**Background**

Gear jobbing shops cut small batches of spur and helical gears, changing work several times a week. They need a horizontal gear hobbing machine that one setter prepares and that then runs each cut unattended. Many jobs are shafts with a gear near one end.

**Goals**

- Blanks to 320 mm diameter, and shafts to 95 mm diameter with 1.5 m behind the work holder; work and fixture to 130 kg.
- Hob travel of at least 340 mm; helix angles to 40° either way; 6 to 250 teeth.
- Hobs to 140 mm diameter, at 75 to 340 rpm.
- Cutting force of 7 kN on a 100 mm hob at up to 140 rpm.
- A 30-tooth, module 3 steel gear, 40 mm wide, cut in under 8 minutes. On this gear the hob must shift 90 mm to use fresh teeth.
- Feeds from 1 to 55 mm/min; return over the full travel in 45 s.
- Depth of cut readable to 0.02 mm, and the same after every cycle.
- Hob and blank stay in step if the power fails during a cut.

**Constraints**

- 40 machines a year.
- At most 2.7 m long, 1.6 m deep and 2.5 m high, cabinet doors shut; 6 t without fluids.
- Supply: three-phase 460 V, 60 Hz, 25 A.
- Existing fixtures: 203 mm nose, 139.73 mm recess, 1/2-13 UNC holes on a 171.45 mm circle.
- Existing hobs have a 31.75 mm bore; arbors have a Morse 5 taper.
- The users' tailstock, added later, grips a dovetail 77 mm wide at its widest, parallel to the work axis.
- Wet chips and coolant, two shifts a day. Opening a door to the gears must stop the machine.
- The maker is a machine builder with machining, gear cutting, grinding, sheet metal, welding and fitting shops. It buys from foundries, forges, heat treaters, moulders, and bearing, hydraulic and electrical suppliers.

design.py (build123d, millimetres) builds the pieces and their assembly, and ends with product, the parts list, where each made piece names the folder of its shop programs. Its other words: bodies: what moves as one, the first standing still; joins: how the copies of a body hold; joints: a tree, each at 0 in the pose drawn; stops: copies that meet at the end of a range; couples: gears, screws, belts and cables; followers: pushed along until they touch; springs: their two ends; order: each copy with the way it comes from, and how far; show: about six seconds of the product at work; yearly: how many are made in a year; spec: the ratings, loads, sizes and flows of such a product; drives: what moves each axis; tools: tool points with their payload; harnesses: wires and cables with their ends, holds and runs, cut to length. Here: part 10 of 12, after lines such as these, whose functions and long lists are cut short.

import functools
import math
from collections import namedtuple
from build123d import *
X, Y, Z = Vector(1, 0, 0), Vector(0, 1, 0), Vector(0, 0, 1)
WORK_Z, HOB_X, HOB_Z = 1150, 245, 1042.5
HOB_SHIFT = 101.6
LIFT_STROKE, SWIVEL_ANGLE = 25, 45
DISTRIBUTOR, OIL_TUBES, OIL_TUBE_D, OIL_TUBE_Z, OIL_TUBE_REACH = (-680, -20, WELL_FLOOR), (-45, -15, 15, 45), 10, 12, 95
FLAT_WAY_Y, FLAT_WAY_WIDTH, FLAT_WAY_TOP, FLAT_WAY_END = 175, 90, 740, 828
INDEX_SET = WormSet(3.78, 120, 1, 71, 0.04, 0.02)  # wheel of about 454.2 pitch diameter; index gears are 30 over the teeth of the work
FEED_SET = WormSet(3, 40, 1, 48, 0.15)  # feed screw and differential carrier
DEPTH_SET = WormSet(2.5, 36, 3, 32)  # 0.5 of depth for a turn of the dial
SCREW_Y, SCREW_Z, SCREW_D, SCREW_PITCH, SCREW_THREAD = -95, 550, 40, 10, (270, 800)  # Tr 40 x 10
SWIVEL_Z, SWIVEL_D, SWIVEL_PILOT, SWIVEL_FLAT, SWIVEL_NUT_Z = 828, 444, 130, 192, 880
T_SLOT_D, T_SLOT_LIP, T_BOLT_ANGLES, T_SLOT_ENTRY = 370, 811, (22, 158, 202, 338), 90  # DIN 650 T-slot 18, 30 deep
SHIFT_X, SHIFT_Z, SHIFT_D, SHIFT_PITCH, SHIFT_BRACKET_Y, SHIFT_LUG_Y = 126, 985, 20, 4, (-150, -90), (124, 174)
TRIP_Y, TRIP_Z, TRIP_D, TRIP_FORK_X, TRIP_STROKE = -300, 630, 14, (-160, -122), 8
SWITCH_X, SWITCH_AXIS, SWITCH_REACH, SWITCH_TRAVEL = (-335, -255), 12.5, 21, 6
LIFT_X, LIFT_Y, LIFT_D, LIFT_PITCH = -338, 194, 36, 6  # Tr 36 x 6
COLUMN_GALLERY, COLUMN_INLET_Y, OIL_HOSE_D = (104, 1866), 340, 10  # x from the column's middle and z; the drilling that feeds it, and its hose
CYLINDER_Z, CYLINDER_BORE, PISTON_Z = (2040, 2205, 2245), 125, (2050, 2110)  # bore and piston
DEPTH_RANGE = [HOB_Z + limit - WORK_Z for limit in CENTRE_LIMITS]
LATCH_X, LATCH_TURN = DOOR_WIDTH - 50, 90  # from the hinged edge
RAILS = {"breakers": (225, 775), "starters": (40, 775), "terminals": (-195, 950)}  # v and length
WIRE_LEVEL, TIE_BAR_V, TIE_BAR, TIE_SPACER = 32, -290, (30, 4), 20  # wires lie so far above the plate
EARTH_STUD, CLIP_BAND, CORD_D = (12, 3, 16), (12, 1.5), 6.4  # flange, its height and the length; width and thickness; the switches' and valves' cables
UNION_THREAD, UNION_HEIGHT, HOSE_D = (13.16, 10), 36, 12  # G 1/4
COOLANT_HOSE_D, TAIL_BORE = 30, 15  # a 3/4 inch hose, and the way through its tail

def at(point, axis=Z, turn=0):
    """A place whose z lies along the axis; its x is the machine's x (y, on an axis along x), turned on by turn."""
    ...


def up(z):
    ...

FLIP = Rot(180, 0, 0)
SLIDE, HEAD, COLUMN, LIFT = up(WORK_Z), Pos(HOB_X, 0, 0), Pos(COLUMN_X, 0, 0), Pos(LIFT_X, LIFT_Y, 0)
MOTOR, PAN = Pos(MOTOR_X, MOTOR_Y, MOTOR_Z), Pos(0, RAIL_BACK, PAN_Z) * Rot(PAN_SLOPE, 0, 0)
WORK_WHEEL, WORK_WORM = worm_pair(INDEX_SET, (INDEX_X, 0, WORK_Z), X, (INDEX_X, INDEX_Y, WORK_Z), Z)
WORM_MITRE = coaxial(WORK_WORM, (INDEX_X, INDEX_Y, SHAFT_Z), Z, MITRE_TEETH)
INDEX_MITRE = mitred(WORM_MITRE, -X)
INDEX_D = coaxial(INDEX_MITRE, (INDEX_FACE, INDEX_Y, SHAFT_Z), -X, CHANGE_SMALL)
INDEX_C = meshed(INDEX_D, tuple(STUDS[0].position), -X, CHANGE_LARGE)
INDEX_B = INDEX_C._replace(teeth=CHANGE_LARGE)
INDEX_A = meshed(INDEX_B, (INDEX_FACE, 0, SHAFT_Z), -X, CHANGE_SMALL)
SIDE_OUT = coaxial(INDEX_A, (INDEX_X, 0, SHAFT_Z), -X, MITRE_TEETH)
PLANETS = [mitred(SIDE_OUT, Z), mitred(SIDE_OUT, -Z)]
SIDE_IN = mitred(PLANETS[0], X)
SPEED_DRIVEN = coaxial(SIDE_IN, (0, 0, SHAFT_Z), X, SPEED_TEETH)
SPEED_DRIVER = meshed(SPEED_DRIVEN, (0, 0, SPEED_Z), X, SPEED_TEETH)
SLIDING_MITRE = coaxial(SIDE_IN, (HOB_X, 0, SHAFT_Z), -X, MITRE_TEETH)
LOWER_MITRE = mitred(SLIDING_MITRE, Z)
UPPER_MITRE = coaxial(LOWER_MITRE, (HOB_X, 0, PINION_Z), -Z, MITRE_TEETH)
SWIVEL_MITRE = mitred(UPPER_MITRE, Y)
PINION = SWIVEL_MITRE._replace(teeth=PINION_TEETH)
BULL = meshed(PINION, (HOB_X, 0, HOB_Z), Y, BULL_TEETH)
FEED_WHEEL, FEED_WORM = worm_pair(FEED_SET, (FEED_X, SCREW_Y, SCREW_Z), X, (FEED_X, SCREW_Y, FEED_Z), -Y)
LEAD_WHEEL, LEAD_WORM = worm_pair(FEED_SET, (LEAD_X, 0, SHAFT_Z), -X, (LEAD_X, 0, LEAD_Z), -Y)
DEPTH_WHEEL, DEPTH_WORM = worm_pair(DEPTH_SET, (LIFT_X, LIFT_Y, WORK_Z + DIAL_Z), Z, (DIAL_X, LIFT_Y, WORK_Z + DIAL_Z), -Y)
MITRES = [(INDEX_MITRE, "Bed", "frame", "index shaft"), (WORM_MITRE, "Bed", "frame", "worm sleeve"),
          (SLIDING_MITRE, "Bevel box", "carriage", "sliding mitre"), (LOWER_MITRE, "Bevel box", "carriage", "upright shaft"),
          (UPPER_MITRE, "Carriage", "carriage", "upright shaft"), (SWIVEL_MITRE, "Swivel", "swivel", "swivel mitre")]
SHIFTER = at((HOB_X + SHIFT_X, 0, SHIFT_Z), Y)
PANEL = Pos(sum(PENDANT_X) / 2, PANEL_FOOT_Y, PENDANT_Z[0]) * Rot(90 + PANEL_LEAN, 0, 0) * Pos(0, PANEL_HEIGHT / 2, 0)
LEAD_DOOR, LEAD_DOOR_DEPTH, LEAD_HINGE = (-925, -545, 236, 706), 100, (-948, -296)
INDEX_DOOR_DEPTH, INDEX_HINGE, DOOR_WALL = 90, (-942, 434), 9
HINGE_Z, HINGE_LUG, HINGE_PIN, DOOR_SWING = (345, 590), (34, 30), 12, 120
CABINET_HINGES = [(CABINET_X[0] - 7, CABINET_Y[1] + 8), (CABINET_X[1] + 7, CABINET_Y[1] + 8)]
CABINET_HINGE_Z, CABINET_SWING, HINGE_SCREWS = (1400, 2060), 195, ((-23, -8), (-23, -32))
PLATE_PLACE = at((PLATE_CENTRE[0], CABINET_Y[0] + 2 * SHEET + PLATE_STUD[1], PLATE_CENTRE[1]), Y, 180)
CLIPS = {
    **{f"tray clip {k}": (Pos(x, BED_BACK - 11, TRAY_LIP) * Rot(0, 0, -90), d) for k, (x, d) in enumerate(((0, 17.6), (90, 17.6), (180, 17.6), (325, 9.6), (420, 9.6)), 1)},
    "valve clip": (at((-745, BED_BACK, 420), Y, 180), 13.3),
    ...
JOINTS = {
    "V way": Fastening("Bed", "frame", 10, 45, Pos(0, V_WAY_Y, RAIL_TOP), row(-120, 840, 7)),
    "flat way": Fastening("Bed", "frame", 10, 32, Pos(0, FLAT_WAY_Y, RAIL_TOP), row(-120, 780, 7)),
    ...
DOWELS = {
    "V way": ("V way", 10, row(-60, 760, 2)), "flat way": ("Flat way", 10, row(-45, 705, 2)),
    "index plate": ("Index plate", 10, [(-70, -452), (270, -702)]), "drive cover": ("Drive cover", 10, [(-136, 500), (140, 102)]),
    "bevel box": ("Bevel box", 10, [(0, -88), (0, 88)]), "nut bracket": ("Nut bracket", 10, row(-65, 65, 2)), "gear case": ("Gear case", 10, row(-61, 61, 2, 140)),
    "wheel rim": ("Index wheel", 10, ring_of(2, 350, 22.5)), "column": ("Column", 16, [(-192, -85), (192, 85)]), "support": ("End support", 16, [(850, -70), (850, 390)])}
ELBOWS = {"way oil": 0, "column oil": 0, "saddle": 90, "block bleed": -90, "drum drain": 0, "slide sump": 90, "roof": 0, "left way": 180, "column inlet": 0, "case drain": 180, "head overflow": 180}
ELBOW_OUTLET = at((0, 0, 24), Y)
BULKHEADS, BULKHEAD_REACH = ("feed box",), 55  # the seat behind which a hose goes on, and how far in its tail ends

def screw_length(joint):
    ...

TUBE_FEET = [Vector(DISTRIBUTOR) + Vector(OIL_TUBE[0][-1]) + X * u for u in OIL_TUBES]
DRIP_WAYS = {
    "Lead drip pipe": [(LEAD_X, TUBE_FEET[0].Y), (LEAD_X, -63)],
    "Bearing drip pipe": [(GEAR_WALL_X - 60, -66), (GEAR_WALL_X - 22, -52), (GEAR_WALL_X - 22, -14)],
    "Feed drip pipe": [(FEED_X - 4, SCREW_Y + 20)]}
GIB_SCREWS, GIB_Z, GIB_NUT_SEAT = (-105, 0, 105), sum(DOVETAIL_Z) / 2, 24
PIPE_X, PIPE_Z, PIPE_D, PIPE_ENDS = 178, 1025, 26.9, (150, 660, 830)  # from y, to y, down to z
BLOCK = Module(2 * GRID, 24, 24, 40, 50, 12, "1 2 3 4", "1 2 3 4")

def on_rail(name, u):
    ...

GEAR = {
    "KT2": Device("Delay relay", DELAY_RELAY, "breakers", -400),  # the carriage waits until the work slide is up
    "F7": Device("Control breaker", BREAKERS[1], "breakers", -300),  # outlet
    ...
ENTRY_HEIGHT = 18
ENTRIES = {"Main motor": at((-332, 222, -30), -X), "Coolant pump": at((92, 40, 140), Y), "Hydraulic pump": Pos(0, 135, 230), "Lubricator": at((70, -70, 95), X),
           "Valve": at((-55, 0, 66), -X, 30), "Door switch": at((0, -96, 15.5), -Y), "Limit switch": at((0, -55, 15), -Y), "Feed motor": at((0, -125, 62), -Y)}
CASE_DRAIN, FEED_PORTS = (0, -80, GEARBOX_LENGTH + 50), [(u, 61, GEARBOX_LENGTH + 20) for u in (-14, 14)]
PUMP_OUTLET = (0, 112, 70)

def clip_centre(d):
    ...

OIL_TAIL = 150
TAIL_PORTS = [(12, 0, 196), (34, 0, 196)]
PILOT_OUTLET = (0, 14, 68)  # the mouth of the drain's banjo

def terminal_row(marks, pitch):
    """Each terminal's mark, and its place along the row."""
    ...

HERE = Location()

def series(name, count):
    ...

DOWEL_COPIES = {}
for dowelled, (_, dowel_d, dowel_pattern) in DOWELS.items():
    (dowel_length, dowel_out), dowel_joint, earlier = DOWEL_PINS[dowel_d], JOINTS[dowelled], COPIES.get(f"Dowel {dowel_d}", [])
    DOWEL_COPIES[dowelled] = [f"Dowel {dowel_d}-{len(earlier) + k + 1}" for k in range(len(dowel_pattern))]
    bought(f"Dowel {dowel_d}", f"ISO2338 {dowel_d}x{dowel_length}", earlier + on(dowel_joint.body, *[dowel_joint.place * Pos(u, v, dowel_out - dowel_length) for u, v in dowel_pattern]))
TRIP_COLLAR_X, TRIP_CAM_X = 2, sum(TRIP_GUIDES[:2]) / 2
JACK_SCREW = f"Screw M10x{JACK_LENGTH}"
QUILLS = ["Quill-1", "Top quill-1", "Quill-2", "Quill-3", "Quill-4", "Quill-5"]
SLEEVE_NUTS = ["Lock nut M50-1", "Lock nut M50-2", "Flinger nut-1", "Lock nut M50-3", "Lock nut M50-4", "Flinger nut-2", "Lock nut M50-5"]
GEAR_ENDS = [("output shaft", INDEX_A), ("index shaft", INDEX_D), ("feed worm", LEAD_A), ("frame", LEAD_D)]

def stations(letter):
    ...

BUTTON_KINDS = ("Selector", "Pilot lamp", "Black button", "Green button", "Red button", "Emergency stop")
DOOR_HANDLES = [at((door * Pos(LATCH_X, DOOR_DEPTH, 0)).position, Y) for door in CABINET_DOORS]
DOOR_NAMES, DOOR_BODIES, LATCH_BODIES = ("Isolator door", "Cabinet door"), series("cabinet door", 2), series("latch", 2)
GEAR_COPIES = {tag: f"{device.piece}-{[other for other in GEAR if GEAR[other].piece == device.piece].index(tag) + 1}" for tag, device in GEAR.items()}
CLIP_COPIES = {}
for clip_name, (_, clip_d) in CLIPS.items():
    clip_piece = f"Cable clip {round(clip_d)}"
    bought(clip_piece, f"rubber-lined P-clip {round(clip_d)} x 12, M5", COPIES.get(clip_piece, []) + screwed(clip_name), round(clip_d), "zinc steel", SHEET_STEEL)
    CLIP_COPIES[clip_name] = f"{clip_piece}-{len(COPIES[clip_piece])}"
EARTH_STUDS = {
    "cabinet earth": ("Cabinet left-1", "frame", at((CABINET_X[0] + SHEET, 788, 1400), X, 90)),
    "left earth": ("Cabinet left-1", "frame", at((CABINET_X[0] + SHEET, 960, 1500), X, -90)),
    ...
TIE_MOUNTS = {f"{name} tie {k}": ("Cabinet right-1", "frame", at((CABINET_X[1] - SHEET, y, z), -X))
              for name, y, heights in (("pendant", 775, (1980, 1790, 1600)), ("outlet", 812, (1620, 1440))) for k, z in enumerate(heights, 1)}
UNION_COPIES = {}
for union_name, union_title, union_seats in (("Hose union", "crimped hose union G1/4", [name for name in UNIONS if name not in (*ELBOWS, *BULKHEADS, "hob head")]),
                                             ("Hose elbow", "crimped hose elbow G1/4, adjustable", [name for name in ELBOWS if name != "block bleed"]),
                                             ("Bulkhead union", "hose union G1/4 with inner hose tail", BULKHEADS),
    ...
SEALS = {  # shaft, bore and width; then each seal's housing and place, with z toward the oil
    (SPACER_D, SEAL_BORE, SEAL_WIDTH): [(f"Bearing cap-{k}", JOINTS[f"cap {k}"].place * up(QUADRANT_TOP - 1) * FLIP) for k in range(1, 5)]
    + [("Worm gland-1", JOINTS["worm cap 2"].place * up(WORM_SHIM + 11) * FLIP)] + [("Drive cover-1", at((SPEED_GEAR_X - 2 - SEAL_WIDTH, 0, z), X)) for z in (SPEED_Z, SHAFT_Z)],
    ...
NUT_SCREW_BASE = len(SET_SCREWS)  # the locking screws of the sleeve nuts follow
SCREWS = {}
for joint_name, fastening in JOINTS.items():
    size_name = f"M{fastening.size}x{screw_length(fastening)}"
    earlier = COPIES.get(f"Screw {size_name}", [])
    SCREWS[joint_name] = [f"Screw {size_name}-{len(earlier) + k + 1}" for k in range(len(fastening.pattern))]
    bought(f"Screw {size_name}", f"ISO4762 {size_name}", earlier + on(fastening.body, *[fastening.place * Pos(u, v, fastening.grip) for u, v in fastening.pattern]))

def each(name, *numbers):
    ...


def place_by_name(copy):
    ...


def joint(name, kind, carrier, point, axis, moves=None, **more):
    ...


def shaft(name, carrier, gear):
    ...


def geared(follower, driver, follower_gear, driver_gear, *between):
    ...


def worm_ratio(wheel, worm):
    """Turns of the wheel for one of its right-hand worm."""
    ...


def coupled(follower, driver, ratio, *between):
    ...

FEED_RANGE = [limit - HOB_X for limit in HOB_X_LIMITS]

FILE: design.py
AXES = [
    joint("feed", "slide", "frame", (HOB_X, 0, FLAT_WAY_TOP), X, "carriage", range=FEED_RANGE),
    joint("swivel", "hinge", "carriage", (HOB_X, 0, SWIVEL_Z), Z, range=[-SWIVEL_ANGLE, SWIVEL_ANGLE], after={"depth": 135, "hob shift": -HOB_SHIFT / 2}, holds_by=["T bolt-1", "Carriage-1"]),
    joint("hob shift", "slide", "swivel", (HOB_X, 0, GIB_Z), Y, "hob slide", range=[-HOB_SHIFT / 2, HOB_SHIFT / 2]),
    joint("lift", "slide", "frame", (LIFT_X, LIFT_Y, PISTON_Z[0]), Z, "piston", range=[0, LIFT_STROKE]),
    joint("depth", "slide", "piston", DEPTH_WHEEL.point, Z, "work slide", range=DEPTH_RANGE),
    shaft("hob spindle", "hob slide", BULL), shaft("work spindle", "work slide", WORK_WHEEL),
    shaft("pinion shaft", "hob slide", PINION), shaft("swivel mitre", "swivel", SWIVEL_MITRE), shaft("upright shaft", "carriage", LOWER_MITRE),
    shaft("sliding mitre", "carriage", SLIDING_MITRE), shaft("main shaft", "frame", SPEED_DRIVEN), shaft("speed shaft", "frame", SPEED_DRIVER),
    shaft("spline collar", "carriage", SLIDING_MITRE), joint("motor", "hinge", "frame", MOTOR.position, X),
    shaft("planet 1", "frame", PLANETS[0]), shaft("planet 2", "frame", PLANETS[1]), shaft("output shaft", "frame", INDEX_A),
    shaft("index stud", "frame", INDEX_B), shaft("index shaft", "frame", INDEX_D), shaft("worm sleeve", "frame", WORM_MITRE), shaft("index worm", "work slide", WORK_WORM),
    shaft("feed screw", "frame", FEED_WHEEL), shaft("feed worm", "frame", FEED_WORM),
    shaft("depth nut", "work slide", DEPTH_WHEEL), shaft("depth dial", "work slide", DEPTH_WORM), joint("shift screw", "hinge", "swivel", SHIFTER.position, Y),
    joint("trip rod", "slide", "frame", (TRIP_CAM_X, TRIP_Y, TRIP_Z), X, range=[-TRIP_STROKE, TRIP_STROKE]),
    *[joint(name, "slide", "frame", (JOINTS[name].place * Pos(0, SWITCH_REACH, SWITCH_AXIS)).position, -Z, range=[0, SWITCH_TRAVEL]) for name in series("limit switch", 2)],
    joint("lead door", "hinge", "frame", (*LEAD_HINGE, HINGE_Z[0]), -Z, range=[0, DOOR_SWING]),
    joint("index door", "hinge", "frame", (*INDEX_HINGE, HINGE_Z[0]), -Z, range=[0, DOOR_SWING]),
    *[joint(door, "hinge", "frame", (*hinge, CABINET_HINGE_Z[0]), axis, range=[0, CABINET_SWING], after={latch: LATCH_TURN})
      for door, latch, hinge, axis in zip(DOOR_BODIES, LATCH_BODIES, CABINET_HINGES, (Z, -Z))],
    *[joint(latch, "hinge", door, place.position, axis, range=[0, LATCH_TURN], holds_by=[f"Door lever-{k}", f"Door handle-{k}"])
      for k, door, latch, place, axis in zip((1, 2), DOOR_BODIES, LATCH_BODIES, DOOR_HANDLES, (Y, -Y))],
]
COUPLES = [
    geared("pinion shaft", "hob spindle", PINION, BULL, "Pinion shaft-1", "Bull gear-1"),
    coupled("swivel mitre", "pinion shaft", 1, "Mitre sleeve-6", "Pinion shaft-1"),
    geared("upright shaft", "swivel mitre", UPPER_MITRE, SWIVEL_MITRE, "Mitre sleeve-5", "Mitre sleeve-6"),
    geared("sliding mitre", "upright shaft", SLIDING_MITRE, LOWER_MITRE, "Mitre sleeve-3", "Mitre sleeve-4"),
    coupled("main shaft", "sliding mitre", 1, "Main shaft-1", "Mitre sleeve-3"),
    coupled("spline collar", "main shaft", 1, "Spline collar-1", "Main shaft-1"),
    geared("speed shaft", "main shaft", SPEED_DRIVER, SPEED_DRIVEN, "Speed gear-1", "Speed gear-2"),
    {"follows": "motor", "drive": "speed shaft", "between": ["Motor pulley-1", "Driven pulley-1"], "belt": "Belt-1"},
    *[geared(f"planet {k}", "main shaft", gear, SIDE_IN, f"Planet-{k}", "Side gear-1") for k, gear in enumerate(PLANETS, 1)],
    geared("output shaft", "planet 1", SIDE_OUT, PLANETS[0], "Side gear-2", "Planet-1"),
    geared("index stud", "output shaft", INDEX_B, INDEX_A, "Large change gear-3", "Small change gear-1"),
    geared("index shaft", "index stud", INDEX_D, INDEX_C, "Small change gear-3", "Large change gear-1"),
    geared("worm sleeve", "index shaft", WORM_MITRE, INDEX_MITRE, "Mitre sleeve-2", "Mitre sleeve-1"),
    coupled("index worm", "worm sleeve", 1, "Index worm-1", "Mitre sleeve-2"),
    coupled("work spindle", "index worm", worm_ratio(WORK_WHEEL, WORK_WORM), "Index wheel-1", "Index worm-1"),
    coupled("feed screw", "feed", -360 / SCREW_PITCH, "Feed screw-1", "Feed nut-1"),
    coupled("feed worm", "feed screw", 1 / worm_ratio(FEED_WHEEL, FEED_WORM), "Feed worm-1", "Feed wheel-1"),
    coupled("depth nut", "depth", 360 / LIFT_PITCH, "Depth nut-1", "Lift screw-1"),
    coupled("depth dial", "depth nut", 1 / worm_ratio(DEPTH_WHEEL, DEPTH_WORM), "Depth worm-1", "Depth nut-1"),
    coupled("shift screw", "hob shift", -360 / SHIFT_PITCH, "Shift screw-1", "Hob slide-1"),
]
STOPS = [{"joint": name, "at": value, "between": pair} for name, value, *pair in (
    ("feed", FEED_RANGE[0], "Trip fork-1", "Trip dog-1"), ("feed", FEED_RANGE[1], "Trip fork-1", "Trip dog-2"),
    ("hob shift", -HOB_SHIFT / 2, "Hob slide-1", "Shift collar-2"), ("hob shift", HOB_SHIFT / 2, "Hob slide-1", "Shift collar-3"),
    ("lift", 0, "Piston-1", "Cylinder base-1"), ("lift", LIFT_STROKE, "Piston-1", "Cylinder cap-1"),
    ("depth", DEPTH_RANGE[0], "Depth nut-1", "Lock nut M30-1"), ("depth", DEPTH_RANGE[1], "Work slide-1", "Lift collar-1"),
    ("trip rod", -TRIP_STROKE, "Trip cam-1", "Trip guide-1"), ("trip rod", TRIP_STROKE, "Trip cam-1", "Trip guide-2"),
    *((door, angle, f"{door.capitalize()}-1", "Bed-1") for door in ("lead door", "index door") for angle in (0, DOOR_SWING)))]

BEARING_SHAFTS = {
    "6205": ("Main shaft",), "6206": ("Main shaft", "Speed shaft", "Speed shaft", "Output shaft", "Output shaft", "Index shaft"),
    "30206": ("Feed worm", "Feed worm", "Lead worm", "Lead worm", "Feed screw", "Feed screw", "Pinion shaft"),
    "30208": ("Pinion shaft", "Index worm", "Index worm"), "30210": ("Hob spindle",), "30212": ("Hob spindle",), "32026": ("Work spindle",), "32028": ("Work spindle",)}
ON_RAILS = {name: (rail, [GEAR_COPIES[tag] for tag, device in GEAR.items() if device.rail == name] + more) for name, rail, more in (
    ("breakers", "Gear rail-1", []), ("starters", "Gear rail-2", []), ("terminals", "Terminal rail-1", each("End stop", 1, 2, 3, 4)),
    ("pendant", "Pendant rail-1", [each("Terminal block")[-1], *each("End stop", 5, 6)]))}
SHOES = each("Clamp shoe") + ["Arm strap-1"]
JOINS = [
    *[[copy, "Piston-1", "snap"] for copy in each("Piston seal")], ["Rod seal-1", "Cylinder base-1", "snap"],
    *[[copy, "Bed-1", "press"] for copy in each("Hinge pin") + ["Stop pin-1", "Screw bush-1"]],
    *[[bush, gear, "press"] for bush, gear in zip(each("Planet bush"), each("Planet"))],
    *[[copy, f"{JOINTS[name].into}-1", "press"] for name, copies in DOWEL_COPIES.items() for copy in copies],
    *[[copy, housing, "press"] for (d, bore, _), seats in SEALS.items() for copy, (housing, _) in zip(each(f"Seal {d}x{bore}"), seats)],
    ["Chip screen-1", "Bed-1", "rests"], ["Well bung-1", "Bed-1", "press"],
    ["Planet pin-1", "Differential carrier-1", "press"], ["Outboard bush-1", "Outboard-1", "press"], ["Stop arm-1", "Lift screw-1", "clamp"],
    *[[arm, cap, "clamp"] for arm, cap in zip(each("Idler arm"), each("Bearing cap", 1, 3))],
    *[[copy, "Work slide-1", "glue"] for copy in each("Way liner")], *[[copy, shoe, "glue"] for copy, shoe in zip(each("Toe liner"), SHOES)],
    # cutting rings grip the oil tubes in their ports
    *[[copy, "Oil distributor-1", "crimp"] for copy in each("Oil tube")],
    *[[tube, f"Reducer-{k}", "crimp"] for k, name in enumerate(DRIP_WAYS, 1) for tube in (f"Oil tube-{k}", f"{name}-1")],
    *[[tube, port, "crimp"] for tube, port in (("Carriage tube-1", "Oil block-1"), ("Carriage tube-1", "Oil inlet-1"))],
    *[[f"{tube}-1", f"{union}-{k}", "crimp"] for k, tube in enumerate(("Lift tube", "Lower tube"), 1) for union in ("Tube union", "Tube bulkhead")],
    # MIG seams of the sheet boxes
    *[[copy, "Pendant shell-1", "weld"] for copy in each("Pendant end")], *[[copy, "Cabinet shell-1", "weld"] for copy in ("Cabinet left-1", "Cabinet right-1")],
    *[[f"Hinge head-{k}", f"{DOOR_NAMES[k > 2]}-1", "weld"] for k in range(1, 5)],
    *[[copy, "Cabinet shell-1", "weld"] for copy in each("Post tab") + each("Plate stud")], ["Door jamb-1", "Cabinet left-1", "weld"], ["Door jamb-2", "Cabinet right-1", "weld"],
    *[[copy, seat[0], "weld"] for copy, seat in zip(each("Earth stud"), EARTH_STUDS.values())],
    *[[copy, seat[0], "glue"] for copy, seat in zip(each("Tie mount"), TIE_MOUNTS.values())],
    *[[copy, f"{door}-1", "glue"] for copy, door in zip(each("Door gasket"), DOOR_NAMES)],
    # control gear is clipped on its rails, lids on their ducts
    *[[copy, rail, "snap"] for rail, copies in ON_RAILS.values() for copy in copies],
    *[[lid, duct, "snap"] for name in ("Duct", "Riser duct") for lid, duct in zip(each(f"{name} lid"), each(name))],
    # rolling bearings sit m5 on their shafts; ball bearings M6 in their bores, but H7 at the main shaft and in the drive cover
    *[[copy, f"{seat}-1", "press"] for name, seats in BEARING_SHAFTS.items() for copy, seat in zip(each(f"Bearing {name} inner"), seats)],
    ["Thrust shaft washer-1", "Depth nut-1", "press"], ["Index hub-1", "Work spindle-1", "press"], ["Index wheel-1", "Index hub-1", "press"],
    *[[copy, seats[k // 2], "press"] for part, seats in (("outer", QUILLS), ("inner", each("Mitre sleeve"))) for k, copy in enumerate(each(f"Bearing 7010 {part}"))],
    ["Spline wiper-1", "Flinger nut-1", "glue"], ["Pinion wiper-1", "Flinger nut-2", "glue"], *[[copy, "Feed nut-1", "press"] for copy in each("Thread wiper")],
    *[[copy, "Index plate-1", "press"] for copy in each("Bearing 6206 outer", 4, 5, 6) + ["Thrust ring-1"]], ["Bearing 6206 outer-2", "Bed-1", "press"], ["Circlip-1", "Main shaft-1", "snap"],
]


# order of assembly

def put(copies, way=None, travel=150, **more):
    step = {"put": [copies] if isinstance(copies, str) else copies, **more}
    return [step if way is None else {**step, "from": list(way), "travel": travel}]


def moved(copies, *moves, **more):
    return put(copies, path=[list(move) for move in moves], **more)


def group(name, *steps):
    return [{"group": name, "steps": sum(steps, [])}]


def screws(name, *further):
    """further: their way on, out of a narrow place."""
    way, length = Plane(JOINTS[name].place).z_dir, screw_length(JOINTS[name])
    return moved(SCREWS[name], way * (length + 1.3 * JOINTS[name].size), *further) if further else put(SCREWS[name], way, length + 2)


def fit(copy, name, travel=120, way=None, further=()):
    """The joint's dowels, a piece onto its face, then its screws."""
    outward = Plane(JOINTS[name].place).z_dir
    dowels = put(DOWEL_COPIES[name], outward, 40) if name in DOWELS else []
    return dowels + put(copy, outward if way is None else way, travel) + screws(name, *further)


def fit_all(piece, *names):
    return sum((fit(copy, name) for copy, name in zip(each(piece), names)), [])


def axial(*copies, travel=120):
    return sum((put(copy, Plane(place_by_name(copy)).z_dir, travel) for copy in copies), [])


def key(copy):
    return axial(copy, travel=12)


def bearing(name, number, way, travel=100):
    return put([f"Bearing {name} outer-{number}", f"Bearing {name} inner-{number}"], way, travel)


def set_screws(*numbers):
    return axial(*each("Set screw", *numbers), travel=16)


ON_MITRES = {3: ["Spline wiper-1"], 6: ["Pinion wiper-1"]}


def mitre_unit(k, travel=160):
    axis = MITRES[k - 1][0].axis
    return group(f"mitre {k}", put(QUILLS[k - 1]), bearing("7010", 2 * k - 1, -axis), bearing("7010", 2 * k, axis), put(f"Mitre sleeve-{k}", -axis),
                 put(SLEEVE_NUTS[k - 1], axis), axial(f"Set screw-{NUT_SCREW_BASE + k}", travel=20), *[put(copy, axis, 30) for copy in ON_MITRES.get(k, [])]) + fit(f"@mitre {k}", f"quill {k}", travel)


def sealed(piece, seal, way, *rings):
    """A cover is given its lip seal, and its O-ring, on the bench."""
    return group(piece.lower(), put(f"{piece}-1"), put(seal, way, 30), *[put(o_ring, -way, 40) for o_ring in rings])


def wound_in(copy, gear, gearing, first, then):
    return moved(copy, gear.axis * first, gear.axis * then, lead=gearing.lead, at=list(gear.point))


def bearing_cap(k):
    nipple = axial(*each("Grease nipple")[k + 4:k + 5], travel=20)
    return group(f"cap {k}", put(f"Bearing cap-{k}"), put(f"Seal 40x52-{k}", GEAR_ENDS[k - 1][1].axis, 30), nipple) + axial(f"Shim ring-{k}") + fit(f"@cap {k}", f"cap {k}")


def change_gears(k):
    """Quadrant k with its four gears, and its idler."""
    first, last = 2 * k - 1, 2 * k
    axis = GEAR_ENDS[first][1].axis
    return (bearing_cap(first) + bearing_cap(last)
            + group(f"idler {k}", put(f"Idler arm-{k}"), put(f"Stud bolt-{k + 2}", -axis),
                    axial(f"Stud bush-{k + 2}", f"Stud sleeve-{k + 2}", f"Small change gear-{k + 4}", f"Gear collar-{k + 4}", f"Stud washer-{k + 2}", f"Stud nut-{k + 2}"))
            + fit(f"@idler {k}", f"idler arm {k}", way=axis)
            + group(f"quadrant {k}", put(f"Quadrant-{k}"), put(f"Stud bolt-{k}", -axis), axial(f"Stud bush-{k}")) + fit(f"@quadrant {k}", f"quadrant {k}")
            + axial(*each("Gear spacer", first, last)) + key(f"Key 8x40-{first}") + key(f"Key 8x40-{last}")
            + axial(f"Stud sleeve-{k}", f"Small change gear-{k}", f"Large change gear-{k + 2}", *each("Gear collar", first, last), f"Small change gear-{k + 2}",
                    f"Large change gear-{k}", f"Stud washer-{k}", f"Stud nut-{k}", *each("Shaft washer", first, last), *each("Shaft nut", first, last)))


def rail_with_gear(name, *further):
    rail, copies = ON_RAILS[name]
    return fit(rail, f"{name} rail", 30, further=further) + axial(*copies, travel=30)


BED_STEPS = [
    put("Bed-1"), put(each("Leveller"), Z, 75), put(each("Leveller nut"), Z, 45), put("Stop pin-1", X, 50),
    axial(*each("Drain plug"), "Drain cock-1", "Level glass-1", "Filler-1", *each("Lead gland", 1, 2, 4), "Tray gland-1", travel=70), moved("Chip screen-1", Z * 100, -Y * 25, Z * 400),
    fit("V way-1", "V way"), fit("Flat way-1", "flat way"), mitre_unit(1, 250), mitre_unit(2),
    bearing("30206", 5, X, 1600), bearing("30206", 1, -Y, 450), bearing("30206", 3, -Y, 450),
    put(["Seal 32x62-2", "Seal 40x62-2"], X, 1600), put(["Seal 32x62-1", "Seal 40x62-1"], X, 1200), put("Seal 28x52-1", -Y, 470),
    group("distributor", put("Oil distributor-1"), put(each("Oil tube"), -Y, 20), put("Well bung-1", -Z, 30), put(each("Reducer"), -Z, 20)), fit("@distributor", "oil distributor"),
    moved("Feed drip pipe-1", -Z * 12, Y * 40, -X * 400),
    group("carriage", put("Carriage-1"), axial(*each("Gallery plug", 9, 10, 11), *each("Oil jet")), mitre_unit(5, 200), put("Upright shaft-1", -Z, 200),
          group("bevel box", put("Bevel box-1"), mitre_unit(4), mitre_unit(3), axial("Grease nipple-1", "Spline collar-1", "Shaft wiper-1"), fit("Shaft wiper plate-1", "shaft wiper")),
          fit("@bevel box", "bevel box"),
          fit("Nut bracket-1", "nut bracket"), group("feed nut", put("Feed nut-1"), put("Thread wiper-1", -X, 20), put("Thread wiper-2", X, 20)), fit("@feed nut", "feed nut"),
          axial(*each("V wiper"), *each("Flat wiper")), fit_all("V wiper plate", "wiper 1", "wiper 2"), fit_all("Flat wiper plate", "wiper 3", "wiper 4")),
    put("@carriage", Z, 320), fit("Carriage strap-1", "strap 1", 100, -Y, [-Y * 200]), fit("Carriage strap-2", "strap 2", 100, Y, [Y * 600]),
    put("Feed screw-1", X, 1700), put("Screw bush-1", X, 130), bearing("30206", 6, -X, 400), key("Key 8x25-5"), put("Feed wheel-1", -X, 400), axial("Shaft washer-7", *each("Shaft nut", 7, 9), travel=400),
    put("Main shaft-1", X, 1750), put("Seal 36x62-1", X, 160), bearing("6205", 1, -X, 400), put("Circlip-1", -X, 400),
    fit("Thrust sleeve-1", "thrust sleeve", 400), moved("Bearing drip pipe-1", -Z * 12, -Y * 26, -X * 400), key("Key 8x25-3"),
    group("differential", put("Differential carrier-1"), put("Side gear-2", X),
          *[group(f"planet {k}", put(f"Planet-{k}"), axial(f"Planet bush-{k}")) + put(f"@planet {k}", X) for k in (1, 2)], put("Planet pin-1", Z), put("Side gear-1", X),
          fit("Carrier cover-1", "carrier cover"), fit("Carrier wheel-1", "carrier wheel")),
    put("@differential", -X, 320), moved("Lead drip pipe-1", -Z * 10, -Y * 4, -X * 300),
    wound_in("Feed worm-1", FEED_WORM, FEED_SET, 70, 900), wound_in("Lead worm-1", LEAD_WORM, FEED_SET, 70, 400), bearing("30206", 2, -Y, 130), bearing("30206", 4, -Y, 130),
    key("Coupling key-1"), put("Coupling-1", Y), fit(["Feed motor-1", "Feed motor shaft-1"], "feed motor"),
    axial("Index gasket-1"), group("index plate", put("Index plate-1"), axial("Thrust ring-1", travel=30)), fit("@index plate", "index plate", 160), axial("Level glass-2"),
    group("output shaft", put("Output shaft-1"), bearing("6206", 4, X), key("Key 8x25-4")), put("@output shaft", -X, 220), bearing("6206", 5, -X, 130),
    put("Index shaft-1", -X, 220), bearing("6206", 6, -X, 130), change_gears(1), change_gears(2), axial("Lock screw-1", travel=100),
    bearing("6206", 2, X, 130), put("Speed shaft-1", X), key("Key 10x40-1"), put("Driven pulley-1", X), put("Motor plate-1", Y, 380),
    moved(each("Shoulder screw"), Z * 50, Y * 450), fit("Jack bar-1", "jack bar"),
    group("motor", put(["Main motor-1", "Main motor shaft-1"]), put("Motor pulley-1", X), set_screws(5)), moved("@motor", -X * 90, Y * 450), screws("motor"),
    put("Belt-1", in_place="wound"), axial(f"{JACK_SCREW}-1", travel=50), screws("motor plate", Z * 5, Y * 450),
    bearing("6206", 1, X), bearing("6206", 3, X), fit("Drive cover-1", "drive cover"),
    *[moved(copy, Plane(place_by_name(copy)).z_dir * 5, X * 60) for copy in each("Key 8x25", 1, 2)], axial(*each("Seal 40x52", 6, 7), travel=70),
    axial(*each("Speed gear"), *each("Shaft washer", 5, 6), *each("Shaft nut", 5, 6)), axial("Speed gasket-1"), fit("Speed cover-1", "speed cover"),
    axial(*each("Gallery plug", 17, 18), travel=30),
    fit("Coolant pump-1", "coolant pump", 380), fit("Hydraulic pump-1", "hydraulic pump", 260), axial("Strainer-1", travel=220),
    moved("Drip pan-1", (0, 95, 14), Z * 300), screws("drip pan", (0, 600, 70)), fit("Tail cylinder-1", "tail cylinder"),
]
HEAD_STEPS = [
    fit_all("Front way cover", "way cover 1", "way cover 2"), fit_all("Rear way cover", "way cover 3", "way cover 4"),
    moved("Carriage tube-1", -Y * 31, Z * 600), moved("Oil block-1", -X * 15, -Y * 200), screws("oil block", -Z * 15, -Y * 200), fit("Tube clip-1", "tube clip"),
    group("oil inlet", put("Oil inlet-1"), put("Inlet ring-1", -Z, 20)), moved("@oil inlet", X * 15, Z * 600), screws("oil inlet"),
    *[put(f"T bolt-{k}", Z, 60, turn={"at": [HOB_X, 0, SWIVEL_Z], "axis": [0, 0, 1], "angle": (T_SLOT_ENTRY - T_BOLT_ANGLES[k - 1] + 180) % 360 - 180}) for k in (3, 4, 1, 2)],
    group("swivel", put("Swivel-1"), mitre_unit(6, 240), fit("Swivel cap-1", "swivel cap"), axial("Grease nipple-3")), put("@swivel", Z), put(each("Swivel nut"), Z, 80), fit("Vernier-1", "vernier"),
    group("hob slide", put("Hob slide-1"), axial("Breather-1", travel=30), put("Seal 38x52-1", -Y, 500), key("Key 14x45-2"), bearing("30212", 1, -Y), put("Hob spindle-1", -Y, 420),
          bearing("30210", 1, Y, 130), sealed("Hob nose cap", "Seal 85x100-1", Y), fit("@hob nose cap", "hob nose cap"),
          bearing("30208", 1, Y), put("Pinion shaft-1", Y, 450), key("Key 14x45-1"), axial("Bull gear-1", SLEEVE_NUTS[6], f"Set screw-{NUT_SCREW_BASE + 7}"),
          axial("Case gasket-1"), fit("Gear case-1", "gear case", 180), axial("Gallery plug-12", travel=20), bearing("30206", 7, Y), put("Shim ring-5", Y), put("Arbor-1", -Y, 450), put("Drawbolt-1", Y, 360),
          *[group(cap, put(f"{name} cap-1"), put(f"{name} ring-1", -Y, 40)) + fit(f"@{cap}", cap) for name, cap in (("Pinion", "pinion cap"), ("Drawbolt", "drawbolt cap"))],
          axial("Level glass-3"), put("Arbor spacer-1", -Y, 320), key("Hob key-1"), put("Hob-1", -Y, 300), put("Arbor sleeve-1", -Y, 200),
          group("outboard", put("Outboard-1"), put("Outboard bush-1", -Y), axial("Grease nipple-2")), fit("@outboard", "outboard", 130, -Y), axial("Arbor nut-1")),
    put("@hob slide", Y, 520), put("Gib-1", -Y, 380), put(each("Gib screw"), -X, 110), put(each("Gib nut"), -X, 70), put(each("Screw M10x60", 1, 2), -X, 110),
    fit("Shift bracket-1", "shift bracket"), put(each("Shift collar"), X, 60), put("Shift screw-1", -Y, 430), put("Shift dial-1", -Y, 60), set_screws(6, 7, 8, 9),
    fit("Pipe clamp-1", "pipe clamp"), put("Coolant pipe-1", Y, 250), set_screws(10), put("Pipe elbow-1", Y, 40), put("Nozzle-1", -Y, 40),
]
SLIDE_STEPS = [
    fit("Column-1", "column"), axial(*each("Gallery plug", 13, 14), *each("Rod felt")), fit("End support-1", "support"),
    fit("Cylinder base-1", "cylinder base", 40, Z, [-Y * 300]), axial("Barrel ring-1"), axial(*each("Tube bulkhead"), travel=BULKHEAD_REACH + 2), fit("Guide block-1", "guide block", 160),
    group("work slide", put("Work slide-1"), put(each("Way liner"), Y, 100), axial("Gallery plug-15", *each("Slide wiper")), fit_all("Slide wiper plate", *series("slide wiper", 4)),
          bearing("32028", 1, X), sealed("Nose cap", "Seal 170x200-1", X), fit("@nose cap", "nose cap"), put("Work spindle-1", X, 850), put("Setting ring-1", -X, 260), bearing("32026", 1, -X, 220), key("Key 20x70-1"),
          put("Index hub-1", -X, 200), axial("Lock nut M130-1"), moved("Spindle nut screw-1", Plane(place_by_name("Spindle nut screw-1")).z_dir * 20, -X * 200),
          fit("Index wheel-1", "wheel rim", 200), wound_in("Index worm-1", WORK_WORM, INDEX_SET, 110, 850), bearing("30208", 2, Z, 200), bearing("30208", 3, -Z, 560),
          axial("Worm shim-1"), fit("Worm cap-1", "worm cap 1", 200), axial("Grease nipple-5", travel=20),
          axial("Worm shim-2", travel=520), sealed("Worm gland", "Seal 40x52-5", -Z, "Gland ring-1"), fit("@worm gland", "worm cap 2", 540),
          axial("Drum gasket-1"), sealed("Drum cover", "Seal 125x150-1", X), fit("@drum cover", "drum cover"),
          put(["Thrust housing washer-1", "Thrust balls-1", "Thrust shaft washer-1"], -Z), put("Depth nut-1", -Z), fit("Nut cap-1", "nut cap"),
          wound_in("Depth worm-1", DEPTH_WORM, DEPTH_SET, 55, 400), fit("Dial bush-1", "dial bush"), axial("Depth dial-1"), set_screws(12),
          put("Worm guard-1", -Z, 520), put("Guard foot-1", -Z, 300)),
    moved("@work slide", Z * 237, -Y * 900), *[moved(SCREWS["guard foot"][k:k + 2], Z * 32, way * 20, -X * 500) for k, way in ((0, Y), (2, -Y))],
    moved("Grease nipple-4", Z * 10, -X * 200),
    moved(["Pilot valve-1", "Pilot stem-1"], -Y * 55, Z * 80, -Y * 400), screws("pilot valve", Z * 130, -Y * 400),
    moved("Stop arm-1", Z * 25, -Y * 400), moved("Stem nut-1", Z * 15, -Y * 400),
    fit("Slide strap-1", "slide strap 1"), fit("Slide strap-2", "slide strap 2"),
    *[moved(CLIP_COPIES[name], -X * 20, Y * 800) + screws(name, -X * 10, Y * 800) for name in series("column clip", 3)],
    *[group(f"shoe {k}", put(shoe), put(f"Toe liner-{k}", -Y, 40)) for k, shoe in enumerate(SHOES, 1)],
    *[put(f"@shoe {k}", Y, 25) for k in range(1, 5)], put(each("Clamp springs"), -Y, 100), put([*each("Upper stud"), "Long stud-1", "Short stud-1"], -Y, 450),
    put("@shoe 5", Y, 120), put(each("Arm springs"), Y, 40), screws("arm strap"),
    moved("Lift collar-1", Z * 140, -Y * 400), put("Lift screw-1", Z, 850), moved("Set screw-11", -Y * 16, Z * 150, -Y * 600), screws("arm pinch"), moved("Lock nut M30-1", -Z * 370, -Y * 600),
    put("Rod seal-1", Z), axial("Rod ring-1"), group("piston", put("Piston-1"), axial(*each("Piston seal"), travel=30)), put("@piston", Z), axial(*each("Shaft nut", 8, 10)),
    put("Cylinder barrel-1", Z), group("cylinder cap", put("Cylinder cap-1"), put("Barrel ring-2", -Z)), fit("@cylinder cap", "cylinder cap"), axial("Gallery plug-16", travel=20), axial("Sump gasket-1"),
    axial("Burst valve-1", travel=20), fit("Gauge block-1", "gauge block", 40, -X), axial("Gauge-1", *each("Tube union"), travel=30), put("Lift tube-1", -X, 40), put("Lower tube-1", -X, 30),
    *[fit(f"{name.capitalize()}-1", name) for name in ("hand cover", "top cover", "sump cover", "name plate", "arm cover", "arm plug", "end plate",
                                                       "arm cap", "arm bar", "column plate", "lubricator")], axial("Level glass-4", "Arm grip-1"),
]
UNION_WAYS = {"differential": (Z * 70, -Y * 450), "block side": (-X * 16, -Z * 50, -Y * 150), "hob head": (X * 150,),
              "column inlet": (-X * 16, Y * 60, -X * 600), "head overflow": (X * 200, Y * 750)}
SERVICE_STEPS = [
    group("manifold", put("Manifold-1"), axial(*each("Gallery plug")[:8], "Relief valve-1", "Pump union-1")), axial("Manifold gasket-1"), fit("@manifold", "manifold"),
    axial("Flow control-1", "Pilot check-1"), fit_all("Valve", *series("valve", 3)), axial(*each("Low gasket")), fit_all("Low cover", *series("low cover", 7)),
    *[fit(f"{name.capitalize()}-1", name, 60) for name in ("oil gauge", "wall elbow", "bed plate")],
    put(each("Stop bar post"), -Y), fit("Stop bar-1", "stop bar"),
    fit_all("Trip guide", *series("trip guide", 3)), *[fit([f"Limit switch-{k}", f"Switch plunger-{k}"], f"limit switch {k}") for k in (1, 2)],
    put("Trip cam-1", -Y), put("Trip collar-2", -Y), put(each("Trip spring"), -Y), put("Trip rod-1", -X, 850),
    put("Trip dog-1", X, 500), put("Trip collar-1", X, 420), put("Trip dog-2", X, 70), set_screws(1, 2, 3, 4, 13), fit("Trip fork-1", "trip fork", 40, Z),
    fit_all("Cabinet rail", *series("channel", 2)), *[fit(copy, name, 20) for name, copy in CLIP_COPIES.items() if not name.startswith("column")],
    axial(*each("Catch post")), fit_all("Catch magnet", *series("catch", 2)),
    group("pendant", put("Pendant shell-1"), axial("Earth stud-6", "Earth nut-6", travel=30), rail_with_gear("pendant", Z * 40, -Y * 300), put("Pendant end-1", -X), put("Pendant end-2", X)),
    fit("@pendant", "pendant", further=(Z * 40, -Y * 300)), axial("Gland-1"), put("Gland nut-1", -Y, 500), *[fit(f"{name.capitalize()}-1", name) for name in ("lamp", "arm valve", "junction box")],
    group("panel", put("Pendant panel-1"), axial("Earth stud-7", "Earth nut-7"), put([copy for kind in BUTTON_KINDS for copy in each(kind)], Plane(PANEL).z_dir, 70),
          put(each("Button nut"), -Plane(PANEL).z_dir, 70), fit("Counter-1", "counter")),
    axial("Conduit nipple-1", "Lead gland-3", "Valve gland-1", travel=40),
    group("cabinet", put("Cabinet shell-1"), put(each("Plate stud"), Y, 400), put(each("Post tab"), -Y, 40), put("Cabinet left-1", -X), put("Cabinet right-1", X), put(each("Door jamb"), Y),
          *[moved(copy, Plane(place_by_name(copy)).z_dir * 60, Y * 400) for copy in each("Earth stud", 1, 2, 3) + each("Earth nut", 1, 2, 3) + each("Tie mount")]),
    fit("@cabinet", "cabinet 1"), screws("cabinet 2"), put("Gland nut-3", Y, 400), axial("Mains gland-1"), moved("Mains gland nut-1", Z * 60, Y * 400),
    group("control gear", put("Mounting plate-1"), *[rail_with_gear(name) for name in RAILS], fit("Transformer-1", "transformer"), fit_all("Duct", *series("duct", 3)),
          fit("Riser duct-1", "riser duct"), put(each("Bar spacer"), Y), fit("Tie bar-1", "tie bar")),
    moved("@control gear", Y * 30, -Z * 60, Y * 400), screws("mounting plate"),
    put(["Gland-2", "Timer dial-1", "Outlet-1", "Drum handle-1", "Side elbow-1"], X, 70), moved(["Gland nut-2", "Drum switch-1", "Timer-1", *each("Device nut", 3, 4)], -X * 40, Y * 400),
    # the machine is wired here, and then closed
    fit("@panel", "panel"), fit("Feed cover-1", "feed cover"), fit_all("Door switch", *series("door switch", 2)),
    *[group(door.lower(), put(f"{door}-1"), fit(f"Door tongue-{k}", f"tongue {k}")) for k, door in enumerate(("Lead door", "Index door"), 1)],
    put("@lead door", -Y), put("@index door", -X), put(each("Hinge pin"), Z, 70), axial("Door knob-1"),
    moved([*each("Duct lid"), "Riser duct lid-1"], Y * 130, -Z * 30, Y * 200), fit("Centre post-1", "post 1"), screws("post 2"),
    *[group(f"door {k}", put(f"{door}-1"), put(each("Hinge head", 2 * k - 1, 2 * k), way), axial(f"Earth stud-{k + 3}", f"Earth nut-{k + 3}", f"Door gasket-{k}"),
            put([f"Door handle-{k}", f"Door lever-{k}"], Y), axial(f"Device nut-{k}"), put(f"Latch tongue-{k}", -Y), axial(f"Latch washer-{k}", f"Screw M6x12-{k}"))
      + moved(f"@door {k}", way * 19, Y * 300) for k, door, way in zip((1, 2), DOOR_NAMES, (-X, X))],
    *[fit(f"Hinge foot-{k}", f"hinge {k}", 40, -Z) for k in range(1, 5)], fit("Isolator handle-1", "isolator handle"),
    *[moved(copy, *UNION_WAYS[name]) if name in UNION_WAYS else axial(copy, travel=BULKHEAD_REACH + 2 if name in BULKHEADS else 16) for name, copy in UNION_COPIES.items()],
]


# hoses

Port = namedtuple("Port", "copy place")  # the hose leaves along z


def hose(name, kind, d, length, start, *way, **words):
    """way: the points where the fitter leads the hose, each clip with the free length after it, and last the port at the other end."""
    ends = {tag: {"on": end.copy, "by": "fitting", "at": list(end.place.position), "out": list(Plane(end.place).z_dir)} for tag, end in (("a", start), ("b", way[-1]))}
    holds = {clip: {"by": CLIP_COPIES[clip], "at": list((place * Pos(clip_centre(d))).position), "along": list(Plane(place).y_dir)} for clip, (place, _) in CLIPS.items() if clip in way[:-1]}
    run = ["a", length, *(list(station) if isinstance(station, tuple) else station for station in way[:-1]), "b"]
    return {"name": name, "ends": ends, "holds": holds, "runs": [run], "cables": [{"kind": kind, "d": d, "from": "a", "to": "b"}], **words}


def port(name, inner=False):
    """inner: the union is a bulkhead, and a hose goes on from it behind the wall."""
    outlet = (ELBOW_OUTLET if name in ELBOWS else HERE) * up(UNION_HEIGHT)
    return Port(UNION_COPIES[name], place_by_name(UNION_COPIES[name]) * (FLIP * up(BULKHEAD_REACH) if inner else outlet))


def unit_port(name, point, way):
    return Port(f"{name.capitalize()}-1", JOINTS[name].place * at(point, way))


def tail(k):
    return unit_port("oil distributor", (OIL_TUBES[k], OIL_TAIL, OIL_TUBE_Z), Y)


def tube_end(k):
    return Port(f"Tube bulkhead-{k}", place_by_name(f"Tube bulkhead-{k}") * FLIP * up(BULKHEAD_REACH))


PRESSURE_HOSE, BLACK_HOSE, GREY_HOSE = "black wire-braid hydraulic hose", "black oil hose", "grey oil hose"
HOSES = [
    # hydraulic oil: pump line and lift, feed motor, tailstock valve and its cylinder
    hose("Pump line", PRESSURE_HOSE, 19, 660, unit_port("hydraulic pump", (-62, 108, 52), Z), (-100, 670, 430), (-200, 770, 420), (-320, 760, 250),
         Port("Pump union-1", place_by_name("Pump union-1") * up(UNION_HEIGHT))),
    hose("Lift line", PRESSURE_HOSE, HOSE_D, 935, port("lift 1"), (-475, 750, 420), (-460, 680, 450), (-450, 560, 520), (-420, 370, 700), tube_end(1)),
    hose("Lowering line", PRESSURE_HOSE, HOSE_D, 1295, port("lift 2"), (-470, 810, 95), (-420, 820, 250), (-435, 770, 420), (-440, 680, 450), (-430, 560, 520), (-400, 420, 700),
         tube_end(2)),
    hose("Feed line A", PRESSURE_HOSE, HOSE_D, 580, unit_port("feed motor", FEED_PORTS[0], Y), (-626, 865, 345), (-640, 890, 200), (-640, 805, 70), port("feed 1")),
    hose("Feed line B", PRESSURE_HOSE, HOSE_D, 560, unit_port("feed motor", FEED_PORTS[1], Y), (-565, 840, 345), (-560, 880, 200), (-575, 805, 70), port("feed 2")),
    hose("Case drain", BLACK_HOSE, 8, 440, unit_port("feed motor", CASE_DRAIN, -Y), (-630, 822, 620), (-690, 770, 610), (-715, 722, 490), port("case drain")),
    # the tailstock's supply and return are clipped up on the cabinet's rail, where the swivelling head can't catch them
    hose("Tailstock supply", PRESSURE_HOSE, HOSE_D, 440, unit_port("arm valve", (-38, 60, 22), -Z), (590, 20, 1630), (570, 135, 1570), "arm clip 1", 815,
         (260, 390, 1370), "rail clip 1", 850, (-120, 640, 1130), (-170, 690, 880), "hose clip 1", 335, (-430, 710, 450), port("tail 1")),
    hose("Tailstock return", PRESSURE_HOSE, HOSE_D, 530, unit_port("arm valve", (10, 50, 32), Y), (640, -30, 1680), (615, 135, 1580), "arm clip 2", 830,
         (270, 390, 1330), "rail clip 2", 810, (-90, 640, 1110), (-140, 700, 860), "hose clip 2", 410, (-345, 710, 420), (-355, 712, 290), port("tail 2")),
    hose("Tailstock line A", PRESSURE_HOSE, HOSE_D, 680, unit_port("arm valve", (-4, -70, 40), -Y), (570, -124, 1440), (525, -110, 1560), (550, 30, 1650), (600, 140, 1560), "arm clip 3", 770,
         (630, 230, 1270), (660, 440, 1110), (700, 360, 950), unit_port("tail cylinder", TAIL_PORTS[0], Z)),
    hose("Tailstock line B", PRESSURE_HOSE, HOSE_D, 470, unit_port("arm valve", (70, 6, 32), X), (740, -60, 1600), (700, 50, 1610), (650, 135, 1540), "arm clip 4", 770,
         (660, 230, 1270), (685, 440, 1110), (722, 360, 950), unit_port("tail cylinder", TAIL_PORTS[1], Z)),
    # lubricant in the bed: from the lubricator to the distributor; on to column, thrust bearings and differential; inside to the carriage's port
    hose("Lubricator line", GREY_HOSE, 8, 560, unit_port("lubricator", (0, 162, 70), Y), (-625, 480, 880), (-650, 330, 775), (-665, 200, 745), tail(2)),
    hose("Column oil", GREY_HOSE, OIL_HOSE_D, 560, tail(3), (-635, 200, 745), (-635, 330, 790), (-625, 385, 870), (-565, 365, 960),
         "column clip 1", 301, "column clip 2", 301, "column clip 3", 174, port("column inlet")),
    hose("Thrust bearing oil", GREY_HOSE, 8, 480, tail(1), (-690, 185, 750), (-620, 130, 790), (-565, -30, 815), port("thrust bearings")),
    hose("Differential oil", GREY_HOSE, 8, 320, tail(0), (-745, 180, 740), (-765, 100, 790), port("differential")),
    hose("Feed box oil", GREY_HOSE, 6, 515, Port("Oil tube-4", at(TUBE_FEET[3], -Z)), (-610, -170, 640), (-557, -190, 655), (-480, -225, 650), port("feed box", inner=True), after="Seal 28x52-1"),

    # lubricant: from the top of the column to the spindle bearings and the ways; from the ways to the lift rod's felts and the index wheel; return
    hose("Way oil", BLACK_HOSE, 19, 790, port("right way"), (-250, 125, 1990), (-215, 215, 2120), (-178, 310, 2010), port("way oil")),
    hose("Felt oil", BLACK_HOSE, 14, 405, port("roof"), (-470, 70, 1860), (-500, -20, 1770), (-522, 30, 1680), port("left way")),
    hose("Spindle oil", BLACK_HOSE, 9, 810, port("spindle oil"), (-70, 120, 1930), (-135, 260, 2120), (-172, 355, 1990), port("column oil")),
    hose("Pilot drain", BLACK_HOSE, 8, 335, port("pilot drain"), (-410, 85, 1800), (-425, 135, 1845), (-438, 190, 1810), unit_port("pilot valve", PILOT_OUTLET, Y)),
    hose("Index wheel oil", GREY_HOSE, 9, 295, port("saddle"), (-690, 120, 1630), (-730, 125, 1520), port("drum top")),
    hose("Carriage oil", GREY_HOSE, 17, 600, port("feed box"), (-40, -250, 590), (60, -265, 450), (160, -265, 590), port("block side")),
    hose("Carriage bleed", GREY_HOSE, 10, 590, unit_port("wall elbow", (0, 13, 28), Y), (705, -250, 570), (620, -360, 620), (470, -330, 600), port("block bleed")),
    hose("Hob head oil", GREY_HOSE, 8, 800, port("hob head"), (450, 330, 935), (450, 430, 925), (440, 515, 790), (395, 440, 715), port("carriage")),
    hose("Drum drain", GREY_HOSE, 17, 565, port("drum drain"), (-815, -125, 855), (-735, -80, 810), (-560, 0, 875), port("slide sump")),
    # coolant: the coil gives the length for feed and swivel
    hose("Coolant hose", "black coolant hose", COOLANT_HOSE_D, 1300, Port("Pipe elbow-1", HEAD * at((PIPE_X, *PIPE_ENDS[1:]), -Z)),
         (430, 710, 620), (380, 875, 500), (225, 985, 580), (125, 855, 715), (170, 640, 620), unit_port("coolant pump", PUMP_OUTLET, Z)),
]



# The free lengths of cables and conduits, from an end or hold to the next; single wires are dressed along their way
CUT_LENGTHS = {
    "gland-1 to gland-2": 975, "elbow to M2": 1115, "E2 to E4": 340, "E3 to E5": 340, "mains to mains gland-1": 106, "mains gland-1 to X15 tie": 328,
    "X16 top to fork": 860, "X17 to fork": 150, "fork to EL": 280, "fork to YV4": 690,
    **{f"X{k} tie to X{k} foot": 67 for k in range(7, 16)}, **{f"X{k} foot fork to X{k} tie": 180 for k in range(7, 14)}, "X13 foot fork to X14 tie": 225,
    **{f"X{k} foot fork to X{k + 1} foot fork": BLOCK.width for k in range(7, 13)},
    "column fork to X7 foot fork": 420, "column fork to bed fork": 670, "column fork to lead gland-3": 280, "lead gland-3 to M4": 100,
    "bed fork to tray gland-1": 450, "tray gland-1 to tray clip 1": 260, "tray clip 1 to tray clip 2": 90.5, "tray clip 2 to tray clip 3": 90.5,
    "tray clip 3 to tray fork": 50, "tray fork to M3": 350, "tray fork to tray clip 4": 96, "tray clip 4 to tray clip 5": 95.5, "tray clip 5 to M1": 255,
    "bed fork to rear fork": 380, "rear fork to valve gland-1": 275, "valve gland-1 to valve clip": 225, "valve clip to valve fork": 105,
    "valve fork to YV1": 170, "valve fork to YV2": 200, "valve fork to YV3": 285, "rear fork to lead gland-4": 300, "lead gland-4 to YV5": 85,
    "rear fork to lead gland-2": 400, "lead gland-2 to index clip 2": 210, "index clip 2 to index clip 1": 121, "index clip 1 to SQ4": 220,
    "bed fork to front fork": 750, "front fork to SQ1": 300, "front fork to SQ2": 300, "front fork to lead gland-1": 720, "lead gland-1 to SQ3": 150}


class Harness:
    """Gathers the ends, holds, runs and conductors of one harness. The z of an end's place is the way out, its x the row of terminals."""

    def __init__(self, name, after, dressed=True):
        self.entry = {"name": name, "after": after, "ends": {}, "holds": {}, "runs": [], "wires": [], "cables": []}
        self.terminals, self.places, self.dressed = {}, {}, dressed

    def end(self, name, copy, place, marks, pitch, by="ferrule", **more):
        """The first word of the name is the device's tag."""
        pins, plane = {mark: list((place * Pos(x, 0)).position) for mark, x in terminal_row(marks, pitch).items()}, Plane(place)
        self.entry["ends"][name] = {**({"on": copy} if copy else {}), "by": by, "at": list(plane.origin), "out": list(plane.z_dir), "row": list(plane.x_dir), "pins": pins, **more}
        self.terminals.update({f"{name.split()[0]}.{mark}": f"{name}.{mark}" for mark in pins})
        self.places[name] = plane
        return name

    def earth(self, tag, stud):
        place = EARTH_STUDS[stud][2] * up(EARTH_STUD[1]) * Rot(180, 90, 0)
        return self.end(tag, f"Earth stud-{list(EARTH_STUDS).index(stud) + 1}", place, "1", 0, "ring M6")

    def unit(self, tag, copy, marks, by="screw"):
        return self.end(tag, copy, place_by_name(copy) * ENTRIES[copy.rpartition("-")[0]] * up(ENTRY_HEIGHT), marks, 3, by)

    def hold(self, name, point, along, **how):
        self.entry["holds"][name] = {**how, "at": list(point), "along": list(along)}
        self.places[name] = Plane(Vector(point), z_dir=Vector(along))
        return name

    def gland(self, copy, height=14):
        place = place_by_name(copy) * up(height)
        return self.hold(copy.lower(), place.position, Plane(place).z_dir, by=copy)

    def mount(self, name):
        return self.hold(name, (TIE_MOUNTS[name][2] * up(14)).position, Z, tie=f"Tie mount-{list(TIE_MOUNTS).index(name) + 1}")

    def clip(self, name):
        place, d = CLIPS[name]
        return self.hold(name, (place * Pos(clip_centre(d))).position, Plane(place).y_dir, by=CLIP_COPIES[name])

    def run(self, *stations, **words):
        """Ends and holds by name, with the points between them where the fitter leads the bundle."""
        names, via = [station for station in stations if isinstance(station, str)], []
        for station in stations[:-1]:
            via += [station, CUT_LENGTHS.get(f"{station} to {names[names.index(station) + 1]}", 0)] if isinstance(station, str) else [list(station)]
        self.entry["runs"].append({"via": [*via, stations[-1]], "dressed": self.dressed, **words})

    def comb(self, lead, line, ends, sweep, **words):
        """A trunk that comes by lead and runs along a line; it sheds a branch to each end, sweep before it is abreast of it."""
        along = lambda end: round((self.places[end[0]].origin - line.position).dot(line.direction))
        ends, forks = sorted(([end] if isinstance(end, str) else end for end in ends), key=along), {}
        for end in ends:
            corner = line.position + line.direction * along(end)
            if end is not ends[-1] and along(end) not in forks:
                forks[along(end)] = self.hold(f"{end[-1]} fork", corner - line.direction * sweep, line.direction)
            self.run(forks[max(forks)], corner, *end)
        self.run(*lead, forks[min(forks)], **words)
        self.run(*forks.values())

    def cable(self, kind, d, start, end):
        self.entry["cables"].append({"kind": kind, "d": d, "from": start, "to": end, "cores": []})

    def connect(self, net, first, second, size, colour, amps):
        pins = dict(self.terminals[pin].split(".") for pin in (first, second))
        cable = next((cable for cable in self.entry["cables"] if {cable["from"], cable["to"]} == set(pins)), None)
        if cable:
            cable["cores"].append([net, pins[cable["from"]], pins[cable["to"]], colour, amps])
        else:
            self.entry["wires"].append([net, self.terminals[first], self.terminals[second], f"{size} mm2 {colour} 600 V", amps])


def on_plate(u, v, height=WIRE_LEVEL):
    return (PLATE_PLACE * Pos(u, v, height)).position


def terminal_side(harness, tag, side, copy=None, place=None, module=None):
    module, place = module or GEAR[tag].module, place or on_rail(*GEAR[tag][2:])
    edge, way, marks = (module.above, Y, module.upper) if side == "top" else (-module.below, -Y, module.lower)
    return harness.end(f"{tag} {side}", copy or GEAR_COPIES[tag], place * at((0, edge, WIRE_LEVEL), way), marks, module.pitch)


def field_side(harness, tag):
    """The tie below a terminal block, and the block's lower terminals."""
    return [harness.hold(f"{tag} tie", on_plate(GEAR[tag].u, TIE_BAR_V, WIRE_LEVEL - 2), Z, tie="Tie bar-1"), terminal_side(harness, tag, "foot")]
